Hello,

We build storage shelves that hold 24 drives each, and two servers share every shelf. We need a 2.5-inch solid-state drive with a dual-port SAS plug, 100,000 a year. A full shelf must offer at least 300 TB.

The drive goes into our existing 15 mm bays, so SFF-8201 applies: 69.85 ±0.25 mm wide, at most 100.45 mm long and 15 mm high. Our carriers hold it by M3 screws 14 and 90.6 mm from the connector end. Some use the sides, 3 mm above the underside, with screws entering 3 mm. Others use the underside, 61.72 mm apart, entering 2.5 mm. No carrier uses both. The plug is SFF-8482. Its centre lies 30.13 ±0.38 mm from the left side, seen from the connector end, and the top of its tongue 3.5 ±0.38 mm above the underside. Pushing it home can take 60 N.

Each bay supplies 12 V and at most 25 W. Air at 35 °C and 3 m/s arrives at the end away from the connector. The backplane blocks the other end, but the space above and below the drive is open. The drive must run at full load without a break and without slowing down.

Technicians swap drives while the shelf runs. If power fails, the drive must save whatever it is still writing, which takes up to 15 ms at full power, and it must still do so after five years.

A loaded shelf is heavy to lift, so please stay under 200 g per drive. Memory and electronics will take nearly all of the price. Everything else in the drive has to stay within 8 euros.

Regards,
Storage hardware purchasing

## Design

**What the plug leaves of 15 mm**

The shelf asks for 300 / 24 = 12.5 TB per drive. With 2 TB flash packages of 14 x 18 mm, eight give 16 TB raw, of which I offer 15.36 TB and keep 4% in reserve. Four fit side by side across the drive, at 16.2 mm pitch. One such row holds only 8 TB. A second row on the same face would take the length that the converters need between the DRAM and the flash. So I put four packages on each face of one board.

That decides the board's height. A board level with the plug's tongue would have its underside about 2.3 mm above the bottom of the drive. A 1.2 mm package and 0.8 mm of thermal filler would leave 0.3 mm for a floor. I take a plug that hangs under the board instead, which puts the board's underside at 8 mm, 4.5 mm above the tongue.

From the bottom up, the height then divides into 4.8 mm of fins, 1.2 mm of floor, 2 mm of room under the board, 1.6 mm of board, 2.7 mm of room above it and a 2 mm cover plate. The side walls stand 0.5 mm above the cover. Together that is 14.8 mm.

**Getting 25 W into the air**

A smooth closed box of this size has about 190 cm² of surface. At 3 m/s over 100 mm of length I expect a film coefficient near 21 W/m²K, so the rise is 25 / (21 x 0.019) = 63 K and the case stands at 98 °C. That is too hot for flash.

The plug has already forced the board up, so the depth for fins is there underneath. Twenty grooves, 1.8 mm wide and 4.8 mm deep, run 82.6 mm and add 20 x 2 x 4.8 x 82.6 = 159 cm². The same sum now gives a 34 K rise and a case at about 69 °C. It is a first estimate: the air warms along the narrow grooves, though heat also passes to it more readily there.

The fins are 1 mm thick. The outermost groove ends at x = 27.5 mm, which leaves solid metal round the carrier's threads at 30.86 mm. Air enters the grooves at the rear. Since the backplane blocks the front, I mill the fins away up to 17 mm from the tongue's tip, and the air leaves downwards. Behind the plug's notch that opening is 6.9 x 53.6 mm, about 370 mm², against 173 mm² in the grooves.

Between chips and case I allow for a worst-case tolerance stack of 0.6 mm. The gap over the controller is 0.7 mm, so it can vary from 0.1 to 1.3 mm. No precut pad covers that without pressing hard on the solder balls. I use a two-part silicone filler, dispensed wet in beads 1 mm higher than the gap, which cures in the closed case. At 4 W/mK, the controller's 6 W cross 0.7 mm over 21 x 21 mm with a drop of 2.4 K. Each flash package, at 1.7 W, loses 1.3 K across 0.8 mm. A 53 x 38 mm bed of the same filler, 2 mm thick, takes heat from the board under the controller, DRAM and converters.

**Two extrusions, crossed**

The material has to conduct well and stay light. The base comes to about 70 g in aluminium; in copper it would weigh some 230 g and break the 200 g limit by itself. I choose 6063-T6 for base and cover.

The 8 euros decide the process. Milling the base from plate would start with 275 g of metal and cut three quarters of it away, with twenty deep slots to cut. Die casting would save milling, but casting alloys conduct less well, and draft would thicken the fins or cost some of them. An extrusion delivers the fins straight and finished.

One extrusion gives walls on two sides only. So the base is extruded lengthwise and brings the floor, the fins and the long walls, while the cover is extruded crosswise and brings the front and rear walls. Together they close the box. Both are sawn, milled, drilled, blasted and anodised. The threads and the board's seats are masked, so that the board's ground rings touch bare metal and the base is earthed while the drive is plugged in.

Inside the base, a rail along each wall is milled down to a ledge at 8 mm for the board, except at four posts that rise to 12.3 mm and carry the cover. Beside the lower flash the rails go down to the floor, because the packages reach x = 31.3 mm and the rails begin at 28 mm.

The posts stand over the carrier's bottom holes. One M3 thread runs right through each, which saves four separate holes. The M3x8 cover screw ends 6.15 mm above the underside and the carrier's screw reaches 2.5 mm, so 3.65 mm remain between them. The cover screws' heads are 5.5 mm across and reach 0.19 mm past the inner faces of the walls, so the walls are scalloped there.

The cover's plate is 2 mm thick because the countersinks take 1.7 mm of it. Over the flash it has a pedestal 0.7 mm deep; without it the filler there would be 1.5 mm thick instead of 0.8.

**Pushing home, and losing power**

The 60 N enter at the tongue, about 5.1 mm below the board. The back of the plug presses up against the board, 5.2 mm behind the two soldered hold-downs, so each hold-down is pulled with 60 x 5.1 / 5.2 / 2 = 29 N. On a 1.2 mm pin that is 26 MPa, with 27 MPa of shear besides. Four M2 screws pass the load to the base, 15 N each. At a friction of 0.15 this asks for 100 N of clamping per screw, which is little for an M2. For swapping under power, the plug's ground contacts begin 0.5 mm ahead of the signal contacts.

Saving data takes 25 W x 15 ms = 0.375 J. I choose solid polymer tantalum capacitors, which have no liquid to dry out, charged to 28 V and used down to 10 V. Sixteen of 100 µF on the upper face hold ½ x 1,600 µF x (28² − 10²) = 0.55 J when new. After 20% for tolerance, 20% for ageing and 10% for the converter, 0.32 J remain, which is too little. Sixteen more of 68 µF on the lower face bring that to 0.53 J.

**Putting it together**

The board is FR4 with ten layers. Chips, capacitors and plug are soldered on, and the board is tested. Filler goes onto the base's floor, the board is lowered so that the plug enters its notch, and four M2x5 screws hold it. Filler goes into the cover, which is lowered between the walls with its own notch over the plug. Four countersunk screws close the case, tightened crosswise. All eight screws are standard parts with a locking patch.

**Against the brief**

- Capacity: met, 24 x 15.36 = 369 TB.
- Bay: met, 69.85 mm wide (±0.25 allowed), 100.0 mm long over the plug's guides (limit 100.45) and 14.8 mm high (limit 15).
- Carrier screws: met for either set, with 4.07 mm of depth for the sides' 3 mm and 6.15 mm for the underside's 2.5 mm. The side holes run into the bottom ones, so both sets can't be used at once.
- Plug position: met at nominal, 30.13 and 3.5 mm. Sideways, play at pegs and board screws takes 0.15 of the ±0.38 mm; the other tolerances, and those in height, have yet to be added up.
- Two servers: the plug has contacts for both ports and the controller serves both; to be tested.
- Mating force, 60 N: about 53 MPa combined in the pins, against several hundred for hard phosphor bronze, but the solder joints are to be tested. So is pulling off, where the plug has less support ahead of the hold-downs: 1.6 mm, so 60 N would pull each with 96 N, and the joints must be worked out for that.
- 12 V and 25 W: to be tested on the finished board.
- Full load without slowing down: to be tested, and my main worry. I estimate 76 °C at the hottest flash, and the drive slows itself at 77 °C. If only 2.2 m/s gets into the grooves, I expect 79 °C and a slower drive. The widest filler gap, 1.4 mm, also adds 1 K. Before release it needs flash that may run hotter, or chips that draw less.
- Power loss: 0.53 J lasts 21 ms against 15, by calculation; to be tested. The 20% for five years' ageing is to be confirmed from the maker's life data.
- Swapping while the shelf runs: the contacts are staggered for it, but it is to be tested.
- Mass: met, 172 g.
- 8 euros: not costed. The two extrusions, the shared threads and the standard screws serve it, but case, filler, screws and assembly must be priced before release.

design.py (build123d, millimetres) builds the pieces and their assembly, and ends with product, the parts list, where each made piece names the folder of its shop programs. Its other words: joins: how the copies of a body hold; order: each copy with the way it comes from, and how far; part_of: the larger machine; in_place: wound, tied or threaded where it sits; yearly: how many are made in a year; spec: the ratings, loads, sizes and flows of such a product; tools: tool points with their payload.

FILE: design.py
"""2.5-inch dual-port SAS solid-state drive, 15 mm: an extruded, finned base and a cover round one board."""
from math import radians, tan

from build123d import *

# x = 0 is the middle of the case, y = 0 the tip of the plug's tongue, z = 0 the underside.

# Outline and mounting holes, SFF-8201
WIDTH, HEIGHT = 69.85, 14.8
MOUNT_Y, MOUNT_X, SIDE_Z = (14, 90.6), 61.72 / 2, 3
M3, M3_PITCH, M3_MOUTH = 3, 0.5, 3.5

# Base
BASE_FRONT, BASE_REAR = 1, 99.6
WALL, EDGE, INNER_EDGE = 1.5, 0.7, 0.25
WALL_BEVEL, BEVEL_ANGLE = 2.2, 30  # height of the bevel at the walls' front corners, and its lean
SCALLOP, SCALLOP_Z = 6, 13.3  # room for the screw heads in the walls
FLOOR, RAIL_X, RAIL_ROOT = 6, 28, 1
POST, SEAT_Z = 7, 8  # the rails are cut down to the board's seat, but for four posts
BAY_Y = (42, 80.5)  # and down to the floor beside the lower flash
REBATE_Y, RELIEF = (2.3, 94.8), 3  # room for the cover's end walls, and slots that clear the front wall's corners
CORNER = 3  # milled inside corners
INSIDE = WIDTH / 2 - WALL

GROOVES, GROOVE, GROOVE_DEPTH, FIN_PITCH = 20, 1.8, 4.8, 2.8
FIN_TIP, FIN_ROOT = 0.4, 0.6
OUTLET_X, OUTLET_Y = 26.8, 17  # the air enters the grooves at the rear, and leaves them short of the plug

# Cover
COVER_FRONT, COVER_REAR, COVER_TOP, SKIRT_Z = 0.5, 99.1, 14.3, 0.7
COVER_BEVEL, COVER_GAP = 3.2, 0.2
PLATE, COVER_ROOT, REAR_SKIRT_Z = 2, 0.5, FLOOR + 0.3
NOTCH, NOTCH_Z = 46, 5.5
NOTCH_Y = 10.1  # the notch's depth in the floor
SCREW_HOLE, COUNTERSINK = 3.2, 6.6
COVER_HALF, POST_Z = INSIDE - COVER_GAP, COVER_TOP - PLATE

# Cover screws, ISO 7046 M3x8
HEAD, HEAD_RIM, SCREW_LENGTH, SCREW_POINT = 5.5, 0.4, 8, 0.3
RECESS, RECESS_ARM, RECESS_DEPTH, RECESS_TAPER = 3.2, 0.7, 1.8, 20
SCREW_TURNS = (-15, 25, -30, -30)
HEAD_Z, HEAD_DEPTH = COVER_TOP - (COUNTERSINK - HEAD) / 2 + HEAD_RIM, HEAD_RIM + (HEAD - M3) / 2

# Plug, SFF-8482, placed by SFF-8223; x from its own middle
PLUG_X, TONGUE_TOP = 30.13 - WIDTH / 2, 3.5
TONGUE, TONGUE_THICK, TONGUE_LENGTH, LEAD_IN = 33.43, 1.23, 5.4, 0.2
KEY_X, KEY, KEY_Z = 5.08, 4.85, 1.1
SLOT_SPAN, SLOT_Z = 41.13, (1.8, 4)  # the end guides' slots, for the socket's posts
GUIDE_X, GUIDE_Z, GUIDE_NOSE = (18.7, 21.4), (0.4, 4.7), -0.4
FLANGE_X, FLANGE_Y, FLANGE_Z = 22.4, (0.2, 2), (1.4, 5.1)
PLUG_BACK, PLUG_CORNER, EAR_Y = 9.8, 2, 3
PEG, PEG_HEIGHT, PEG_HOLE, PEG_X, PEG_Y = 1.5, 1.4, 1.6, 20.5, 7.8
LEG, LEG_LENGTH, LEG_HOLE, LEG_Y = 1.2, 4.4, 1.4, 4.6  # hold-downs, soldered through the board in line with the pegs
STRIP, TAIL, TAIL_Y = 0.2, 1.4, {"top": 7.2, "under": 10.2}
CONTACT_WIDTH = {"top": 0.45, "under": 0.85}
CONTACT_Z = {"top": TONGUE_TOP - STRIP, "under": TONGUE_TOP - TONGUE_THICK}
FINE, COARSE = 0.8, 1.27
FIRST, SECOND = 0.3, 0.8  # where long and short contacts begin
GROUNDS = "S1 S4 S7 S8 S11 S14 P4 P5 P6 P10 P12".split()
MATE_FIRST = GROUNDS + ["P3", "P7", "P13"]

# Board and what it carries
BOARD, BOARD_GAP, BOARD_CORNER, BOARD_FRONT, BOARD_REAR = 1.6, 0.3, 1, 2.7, 96.9
BOARD_HOLE, BOARD_SCREW_X, BOARD_SCREW_Y = 2.2, 30.2, (6.8, 83.2)
M2, M2_PITCH, M2_TAPPED, M2_DRILLED = 2, 0.4, 4.4, 5.2
PAN, PAN_HEIGHT, PAN_LENGTH = 4, 1.6, 5  # ISO 7045 M2x5
CONTROLLER, CONTROLLER_Y = (21, 21, 2), 31
FLASH, FLASH_Y, FLASH_PITCH = (14, 18, 1.2), 69, 16.2
DRAM, DRAMS = (7.5, 11, 1.2), [(-22, 37), (12, 37), (22, 37), (12, 23.7), (22, 23.7)]
BANK_COLUMNS, BANK_PITCH, BANK_Y = 8, 6.6, (84.2, 92.2)  # hold-up capacitors on both faces: solid polymer tantalum, 0.5 J at the end of life
BOARD_TOP = SEAT_Z + BOARD

# Gap filler is dispensed wet, in beads that stand 1 higher than their gap, and cures in the closed case:
# it takes up the tolerances of board, chips and case, and leaves no force on the board
FILLER_CORNER = 2
CONTROLLER_FILLER = (*CONTROLLER[:2], POST_Z - BOARD_TOP - CONTROLLER[2])
DRAM_FILLER = (*DRAM[:2], POST_Z - BOARD_TOP - DRAM[2])
FLASH_FILLER = (3 * FLASH_PITCH + FLASH[0], FLASH[1], SEAT_Z - FLASH[2] - FLOOR)
BOARD_FILLER, BOARD_FILLER_Y = (53, 38, SEAT_Z - FLOOR), 38  # beds the board on the floor, under controller, DRAM and converters
PEDESTAL_Z = BOARD_TOP + FLASH[2] + FLASH_FILLER[2]  # the cover comes as near to the upper flash as the floor to the lower

MOUNTS = [(side * MOUNT_X, y) for side in (-1, 1) for y in MOUNT_Y]
BOARD_SCREWS = [(side * BOARD_SCREW_X, y) for side in (-1, 1) for y in BOARD_SCREW_Y]
PEGS = [(PLUG_X + side * PEG_X, PEG_Y) for side in (-1, 1)]
LEGS = [(x, LEG_Y) for x, _ in PEGS]
GROOVE_X = [(k - (GROOVES - 1) / 2) * FIN_PITCH for k in range(GROOVES)]
FLASH_X = [(k - 1.5) * FLASH_PITCH for k in range(4)]
LEAN = tan(radians(BEVEL_ANGLE))
ON_FLOOR = (Align.CENTER, Align.CENTER, Align.MIN)


def pins(letter, first, last):
    return [f"{letter}{n}" for n in range(first, last + 1)]


def contact_row(names, middle, pitch, row):
    return {name: (middle + ((len(names) - 1) / 2 - k) * pitch, row) for k, name in enumerate(names)}


# SFF-8482: each contact's x and row. The second port lies over the key; the first port and the supply lie under the tongue
CONTACTS = {
    **contact_row(pins("S", 8, 14), KEY_X, FINE, "top"),
    **contact_row(pins("S", 1, 7), KEY_X + 5.5 * COARSE, COARSE, "under"),
    **contact_row(pins("P", 1, 15), KEY_X - 9.5 * COARSE, COARSE, "under"),
}


def block(x, y, z, mode=Mode.ADD):
    """A box between two x, two y and two z."""
    with Locations((sum(x) / 2, sum(y) / 2, sum(z) / 2)):
        Box(abs(x[1] - x[0]), abs(y[1] - y[0]), abs(z[1] - z[0]), mode=mode)


def pocket(x, y, z, way=1):
    """The room of a milled pocket with its floor at z, open to the top (way 1) or to the underside (-1)."""
    with BuildPart(mode=Mode.PRIVATE) as room:
        with BuildSketch(Plane.XY.offset(z)):
            with Locations((sum(x) / 2, sum(y) / 2)):
                RectangleRounded(x[1] - x[0], y[1] - y[0], CORNER)
        extrude(amount=way * 2 * HEIGHT)
    return room.part


def outline(corners):
    """A face through corners (u, v), or (u, v, radius) where they are rounded."""
    with BuildSketch() as face:
        Polygon(*[c[:2] for c in corners], align=None)
        for u, v, radius in (c for c in corners if len(c) == 3):
            fillet(face.vertices().sort_by_distance((u, v, 0))[0], radius)
    return face.sketch


def base_section(stock=0):
    """The base's extrusion, as (x, z), with stock on the sides and the rails."""
    out, half = WIDTH / 2, GROOVE / 2
    fins = [corner for x in GROOVE_X if x > 0 for corner in
            ((x - half, 0, FIN_TIP), (x - half, GROOVE_DEPTH, FIN_ROOT), (x + half, GROOVE_DEPTH, FIN_ROOT), (x + half, 0, FIN_TIP))]
    right = [*fins, (out - EDGE, 0), (out + stock, EDGE + stock), (out + stock, HEIGHT - EDGE - stock), (out - EDGE, HEIGHT),
             (INSIDE + INNER_EDGE, HEIGHT), (INSIDE, HEIGHT - INNER_EDGE), (INSIDE, POST_Z + stock),
             (RAIL_X, POST_Z + stock), (RAIL_X, FLOOR, RAIL_ROOT)]
    return outline(right + [(-x, *rest) for x, *rest in reversed(right)])


def cover_section():
    """The cover's extrusion, as (y, z): plate, end walls and a pedestal over the flash."""
    front, rear = COVER_FRONT + WALL, COVER_REAR - WALL
    before, behind = FLASH_Y - FLASH[1] / 2, FLASH_Y + FLASH[1] / 2
    return outline([(COVER_FRONT, SKIRT_Z), (front, SKIRT_Z), (front, POST_Z - COVER_BEVEL / 2), (front + COVER_BEVEL / 2 * LEAN, POST_Z, COVER_ROOT),
                    (before, POST_Z, COVER_ROOT), (before, PEDESTAL_Z), (behind, PEDESTAL_Z), (behind, POST_Z, COVER_ROOT),
                    (rear, POST_Z, COVER_ROOT), (rear, REAR_SKIRT_Z), (COVER_REAR, REAR_SKIRT_Z), (COVER_REAR, COVER_TOP, COVER_ROOT),
                    (COVER_FRONT + COVER_BEVEL * LEAN, COVER_TOP), (COVER_FRONT, COVER_TOP - COVER_BEVEL)])


def board_outline():
    """Notched round the four posts."""
    side, notch, big, small = INSIDE - BOARD_GAP, RAIL_X - BOARD_GAP, CORNER - BOARD_GAP, BOARD_CORNER / 2
    clear = POST / 2 + BOARD_GAP
    before, behind, rear = MOUNT_Y[0] - clear, MOUNT_Y[0] + clear, MOUNT_Y[1] - clear
    right = [(side, BOARD_FRONT, BOARD_CORNER), (side, before, big), (notch, before, small), (notch, behind, small),
             (side, behind, big), (side, rear, big), (notch, rear, small), (notch, BOARD_REAR, BOARD_CORNER)]
    return outline(right + [(-x, y, r) for x, y, r in reversed(right)])


def make_base():
    across, front, rear = (-INSIDE, INSIDE), BASE_FRONT - 2 * CORNER, BASE_REAR + 2 * CORNER
    with BuildPart() as base:
        with BuildSketch(Plane.XZ.offset(-BASE_FRONT)):
            add(base_section())
        extrude(amount=BASE_FRONT - BASE_REAR)
        with BuildSketch(Plane.XY):  # chamfers on the upright corners
            with Locations((0, (BASE_FRONT + BASE_REAR) / 2)):
                plan = Rectangle(WIDTH, BASE_REAR - BASE_FRONT)
            chamfer(plan.vertices(), EDGE)
        extrude(amount=HEIGHT, mode=Mode.INTERSECT)
        with BuildSketch(Plane.YZ):  # bevel at the front, chamfers on the other end edges
            Polygon((BASE_FRONT + EDGE, 0), (BASE_REAR - EDGE, 0), (BASE_REAR, EDGE), (BASE_REAR, HEIGHT - EDGE), (BASE_REAR - EDGE, HEIGHT),
                    (BASE_FRONT + WALL_BEVEL * LEAN, HEIGHT), (BASE_FRONT, HEIGHT - WALL_BEVEL), (BASE_FRONT, EDGE), align=None)
        extrude(amount=WIDTH, both=True, mode=Mode.INTERSECT)
        add([pocket(across, (front, MOUNT_Y[0] - POST / 2), SEAT_Z),
             pocket(across, (MOUNT_Y[0] + POST / 2, MOUNT_Y[1] - POST / 2), SEAT_Z),
             pocket(across, BAY_Y, FLOOR),
             pocket(across, (REBATE_Y[1], rear), FLOOR),
             pocket((-OUTLET_X, OUTLET_X), (front, OUTLET_Y), GROOVE_DEPTH, -1),
             pocket((PLUG_X - NOTCH / 2, PLUG_X + NOTCH / 2), (front, NOTCH_Y), 0)], mode=Mode.SUBTRACT)
        block(across, (front, REBATE_Y[0]), (0, SEAT_Z), Mode.SUBTRACT)
        with Locations(*[(side * (INSIDE - RELIEF / 2), REBATE_Y[0]) for side in (-1, 1)]):
            Cylinder(RELIEF / 2, SEAT_Z, align=ON_FLOOR, mode=Mode.SUBTRACT)
        with Locations(Plane.XY.offset(SCALLOP_Z)), Locations(*MOUNTS):
            Cylinder(SCALLOP / 2, HEIGHT, align=ON_FLOOR, mode=Mode.SUBTRACT)
        with Locations(*[Location((x, y, 0), (180, 0, 0)) for x, y in MOUNTS]):  # SFF-8201 bottom holes; the cover screws enter from above
            CounterSinkHole(M3 / 2, M3_MOUTH / 2, POST_Z, 90)
        with Locations(*[Location((side * WIDTH / 2, y, SIDE_Z), (0, side * 90, 0)) for side in (-1, 1) for y in MOUNT_Y]):  # SFF-8201 side holes
            CounterSinkHole(M3 / 2, M3_MOUTH / 2, WIDTH / 2 - MOUNT_X, 90)
        with Locations(Plane.XY.offset(SEAT_Z)), Locations(*BOARD_SCREWS):
            Hole(M2 / 2, M2_TAPPED)
            Hole((M2 - M2_PITCH) / 2, M2_DRILLED)
    return base.part


def make_cover():
    with BuildPart() as cover:
        with BuildSketch(Plane.YZ):
            add(cover_section())
        extrude(amount=COVER_HALF, both=True)
        with BuildSketch(Plane.XY):  # chamfers on the two front corners
            with Locations((0, (COVER_FRONT + COVER_REAR) / 2)):
                plan = Rectangle(2 * COVER_HALF, COVER_REAR - COVER_FRONT)
            chamfer(plan.vertices().group_by(Axis.Y)[0], EDGE)
        extrude(amount=COVER_TOP, mode=Mode.INTERSECT)
        block((PLUG_X - NOTCH / 2, PLUG_X + NOTCH / 2), (0, NOTCH_Y), (0, NOTCH_Z), Mode.SUBTRACT)
        with Locations(Plane.XY.offset(COVER_TOP)), Locations(*MOUNTS):
            CounterSinkHole(SCREW_HOLE / 2, COUNTERSINK / 2, PLATE, 90)
    return cover.part


def make_board():
    with BuildPart() as board:
        with BuildSketch():
            add(board_outline())
            with Locations(*BOARD_SCREWS):
                Circle(BOARD_HOLE / 2, mode=Mode.SUBTRACT)
            with Locations(*PEGS):
                Circle(PEG_HOLE / 2, mode=Mode.SUBTRACT)
            with Locations(*LEGS):
                Circle(LEG_HOLE / 2, mode=Mode.SUBTRACT)
        extrude(amount=BOARD)
    return board.part


def make_plug_contacts():
    """29 strips, each cranked up to a solder tail under the board, and the two hold-downs."""
    with BuildPart() as contacts:
        for name, (x, row) in CONTACTS.items():
            tip = FIRST if name in MATE_FIRST else SECOND
            z, heel, toe = CONTACT_Z[row], TAIL_Y[row] - TAIL / 2, TAIL_Y[row] + TAIL / 2
            with BuildSketch(Plane.YZ.offset(x)):
                Polygon((tip, z), (heel + STRIP, z), (heel + STRIP, SEAT_Z - STRIP), (toe, SEAT_Z - STRIP), (toe, SEAT_Z),
                        (heel, SEAT_Z), (heel, z + STRIP), (tip, z + STRIP), align=None)
            extrude(amount=CONTACT_WIDTH[row] / 2, both=True)
        with Locations((-PEG_X, LEG_Y, SEAT_Z), (PEG_X, LEG_Y, SEAT_Z)):
            Cylinder(LEG / 2, LEG_LENGTH)
    return contacts.part


def make_plug(contacts):
    with BuildPart() as plug:
        for side in (-1, 1):  # end guides
            block((side * GUIDE_X[0], side * GUIDE_X[1]), (GUIDE_NOSE, TONGUE_LENGTH), GUIDE_Z)
        chamfer(plug.faces().group_by(Axis.Y)[0].edges(), 2 * LEAD_IN)
        for side in (-1, 1):
            block((side * GUIDE_X[0], side * FLANGE_X), FLANGE_Y, FLANGE_Z)
        block((-SLOT_SPAN / 2, SLOT_SPAN / 2), (GUIDE_NOSE, TONGUE_LENGTH), SLOT_Z, Mode.SUBTRACT)
        block((-TONGUE / 2, TONGUE / 2), (0, TONGUE_LENGTH), (TONGUE_TOP - TONGUE_THICK, TONGUE_TOP))
        block((KEY_X - KEY / 2, KEY_X + KEY / 2), (0, TONGUE_LENGTH), (KEY_Z, TONGUE_TOP))
        chamfer(plug.faces().filter_by(Plane.XZ).sort_by_distance((0, 0, TONGUE_TOP))[0].edges(), LEAD_IN)
        block((-FLANGE_X, FLANGE_X), (TONGUE_LENGTH, PLUG_BACK), (GUIDE_Z[0], SEAT_Z))
        chamfer(plug.edges().filter_by(Axis.Z).group_by(Axis.Y)[-1], PLUG_CORNER)
        for side in (-1, 1):  # ears for the hold-downs
            block((side * GUIDE_X[0], side * FLANGE_X), (EAR_Y, TONGUE_LENGTH), (GUIDE_Z[1], SEAT_Z))
        with Locations((-PEG_X, PEG_Y, SEAT_Z), (PEG_X, PEG_Y, SEAT_Z)):
            Cylinder(PEG / 2, PEG_HEIGHT, align=ON_FLOOR)
        add(contacts, mode=Mode.SUBTRACT)
    return plug.part


def make_chip(width, length, height):
    # Package and solder balls as one block
    with BuildPart() as chip:
        Box(width, length, height, align=ON_FLOOR)
    return chip.part


def make_filler(width, length, thickness):
    """Gap filler as it has cured."""
    with BuildPart() as filler:
        with BuildSketch():
            RectangleRounded(width, length, FILLER_CORNER)
        extrude(amount=thickness)
    return filler.part


def make_cover_screw():
    """Origin in the middle of the head's top."""
    with BuildPart() as screw:
        with BuildSketch(Plane.XZ):
            Polygon((0, 0), (0, -SCREW_LENGTH), (M3 / 2 - SCREW_POINT, -SCREW_LENGTH), (M3 / 2, SCREW_POINT - SCREW_LENGTH),
                    (M3 / 2, -HEAD_DEPTH), (HEAD / 2, -HEAD_RIM), (HEAD / 2, 0), align=None)
        revolve(axis=Axis.Z)
        for plane in (Plane.XZ, Plane.YZ):  # cross recess
            with BuildSketch(plane):
                Polygon((-RECESS / 2, 0), (-RECESS_ARM / 2, -RECESS_DEPTH), (RECESS_ARM / 2, -RECESS_DEPTH), (RECESS / 2, 0), align=None)
            extrude(amount=RECESS_ARM / 2, both=True, mode=Mode.SUBTRACT)
        with BuildSketch():
            RegularPolygon(RECESS / 2 - RECESS_ARM / 2, 4)
        extrude(amount=-RECESS_DEPTH / 2, taper=RECESS_TAPER, mode=Mode.SUBTRACT)
    return screw.part


def make_board_screw():
    """Origin under the head."""
    with BuildPart() as screw:
        Cylinder(PAN / 2, PAN_HEIGHT, align=ON_FLOOR)
        fillet(screw.edges().sort_by(Axis.Z)[-1], PAN_HEIGHT / 2)
        with Locations((0, 0, -PAN_LENGTH)):
            Cylinder(M2 / 2, PAN_LENGTH, align=ON_FLOOR)
        with BuildSketch(Plane.XY.offset(PAN_HEIGHT)):  # cross recess
            Rectangle(M2, M2 / 4)
            Rectangle(M2 / 4, M2)
        extrude(amount=-M2 / 2, mode=Mode.SUBTRACT)
    return screw.part


if __name__ == "__main__":
    contacts, flash, cover_screw, board_screw = make_plug_contacts(), make_chip(*FLASH), make_cover_screw(), make_board_screw()
    flash_filler, dram_filler = make_filler(*FLASH_FILLER), make_filler(*DRAM_FILLER)
    assembly = Compound(children=[
        Location((0, 0, 0)) * make_base(),  # Base-1
        Location((0, 0, 0)) * make_cover(),  # Cover-1
        Location((0, 0, SEAT_Z)) * make_board(),  # Board-1
        Location((PLUG_X, 0, 0)) * make_plug(contacts),  # Plug-1
        Location((PLUG_X, 0, 0)) * contacts,  # Plug contacts-1
        Location((PLUG_X, CONTROLLER_Y, BOARD_TOP)) * make_chip(*CONTROLLER),  # Controller-1
        *[Location((x, FLASH_Y, z), (0, turn, 0)) * flash for z, turn in ((BOARD_TOP, 0), (SEAT_Z, 180)) for x in FLASH_X],  # Flash
        Location((0, BOARD_FILLER_Y, FLOOR)) * make_filler(*BOARD_FILLER),  # Board filler-1
        Location((PLUG_X, CONTROLLER_Y, BOARD_TOP + CONTROLLER[2])) * make_filler(*CONTROLLER_FILLER),  # Controller filler-1
        *[Location((0, FLASH_Y, z)) * flash_filler for z in (FLOOR, BOARD_TOP + FLASH[2])],  # Flash filler
        *[Location((x, y, BOARD_TOP + DRAM[2])) * dram_filler for x, y in DRAMS],  # DRAM filler
        *[Location((x, y, BOARD_TOP)) * board_screw for x, y in BOARD_SCREWS],  # Board screw
        *[Location((x, y, HEAD_Z), (0, 0, turn)) * cover_screw for (x, y), turn in zip(MOUNTS, SCREW_TURNS)],  # Cover screw
    ])


def copies(name, count):
    return [f"{name}-{n + 1}" for n in range(count)]


UP, DOWN = [0, 0, 1], [0, 0, -1]
PLUG_UNIT = "SFF-8482 SAS plug, 29 contacts, right-angle, surface mount with through-hole hold-downs"
FILLER = {"bought": "two-part thermal gap filler, ceramic-filled silicone, 4 W/mK, cures in place", "material": "silicone", "finish": "pink silicone"}
SOLDERED = ["Plug contacts-1", "Controller-1", *copies("Flash", 8)]
LOWER_FILLER = ["Board filler-1", "Flash filler-1"]
UPPER_FILLER = ["Controller filler-1", "Flash filler-2", *copies("DRAM filler", len(DRAMS))]

product = {
    "name": "2.5-inch SAS solid-state drive",
    "yearly": 100000,
    "part_of": "server",
    "pieces": {
        "Base": {"folder": "base", "material": "aluminium 6063-T6", "finish": "#d0cdc0 anodised aluminium"},
        "Cover": {"folder": "cover", "material": "aluminium 6063-T6", "finish": "#d0cdc0 anodised aluminium"},
        "Board": {"folder": "board", "material": "FR4", "finish": "green"},
        "Plug": {"bought": PLUG_UNIT, "material": "LCP", "finish": "black plastic", "grams": 3},
        "Plug contacts": {"bought": PLUG_UNIT, "material": "phosphor bronze", "finish": "gold"},
        "Controller": {"bought": "dual-port SAS controller chip, BGA 21 x 21, 0.8 V 6 W", "finish": "black plastic", "grams": 2.5},
        "Flash": {"bought": "QLC NAND flash chip 2 TB, BGA-152 14 x 18, 2.5 V 1.7 W", "finish": "black plastic", "grams": 0.7},
        "Board filler": {**FILLER, "grams": 12},
        "Controller filler": {**FILLER, "grams": 1},
        "Flash filler": {**FILLER, "grams": 2.7},
        "DRAM filler": {**FILLER, "grams": 0.4},
        "Board screw": {"bought": "ISO7045 M2x5 with locking patch"},
        "Cover screw": {"bought": "ISO7046 M3x8 countersunk screw, cross recess, with locking patch", "material": "steel", "finish": "#bab093 nickel",
                        "threads": [{"male": True, "d": M3, "pitch": M3_PITCH, "from": [0, 0, -HEAD_DEPTH], "to": [0, 0, -SCREW_LENGTH]}]},
    },
    "joins": [
        *[[part, "Board-1", "solder"] for part in SOLDERED],
        *[[filler, "Base-1", "glue"] for filler in LOWER_FILLER],  # the filler sticks to the face on which it is laid
        *[[filler, "Cover-1", "glue"] for filler in UPPER_FILLER],
    ],

    "order": [
        {"group": "board", "steps": [
            {"put": ["Board-1"]},
            {"put": ["Plug-1", "Plug contacts-1"], "from": DOWN, "travel": 10},
            {"put": copies("Flash", 8)[4:], "from": DOWN, "travel": 10},
            {"put": ["Controller-1", *copies("Flash", 4)], "from": UP, "travel": 10}]},  # DRAM, hold-up capacitors and small parts come with the board
        {"put": ["Base-1"]},
        {"put": LOWER_FILLER, "in_place": "poured"},
        {"put": ["@board"], "from": UP, "travel": 20},
        {"put": copies("Board screw", 4), "from": UP, "travel": 20},
        {"group": "cover", "steps": [{"put": ["Cover-1"]}, {"put": UPPER_FILLER, "in_place": "poured"}]},
        {"put": ["@cover"], "from": UP, "travel": 20},
        {"put": copies("Cover screw", 4), "from": UP, "travel": 15},
    ],
    "spec": {
        "size": [BASE_REAR - GUIDE_NOSE, WIDTH, HEIGHT], "grams": 172, "volts": 12, "watts": 25,
        "mates": [["Base-1", "drive 2.5"], ["Plug-1", "SFF-8482"]],
        "air": {"in": [0, 1, 0], "watts": 25, "rise": 15, "m_s": 3},  # the server's air passes between the fins and along the outside of the closed case
        "swap": {"pull": [0, 1, 0], "grip": "Base-1", "tools": True},  # it is pulled by hand in the server's carrier, and unscrewed from that on the bench
        "loads": [{"on": "Plug-1", "newtons": 60, "way": [0, 1, 0]}],
    },
}
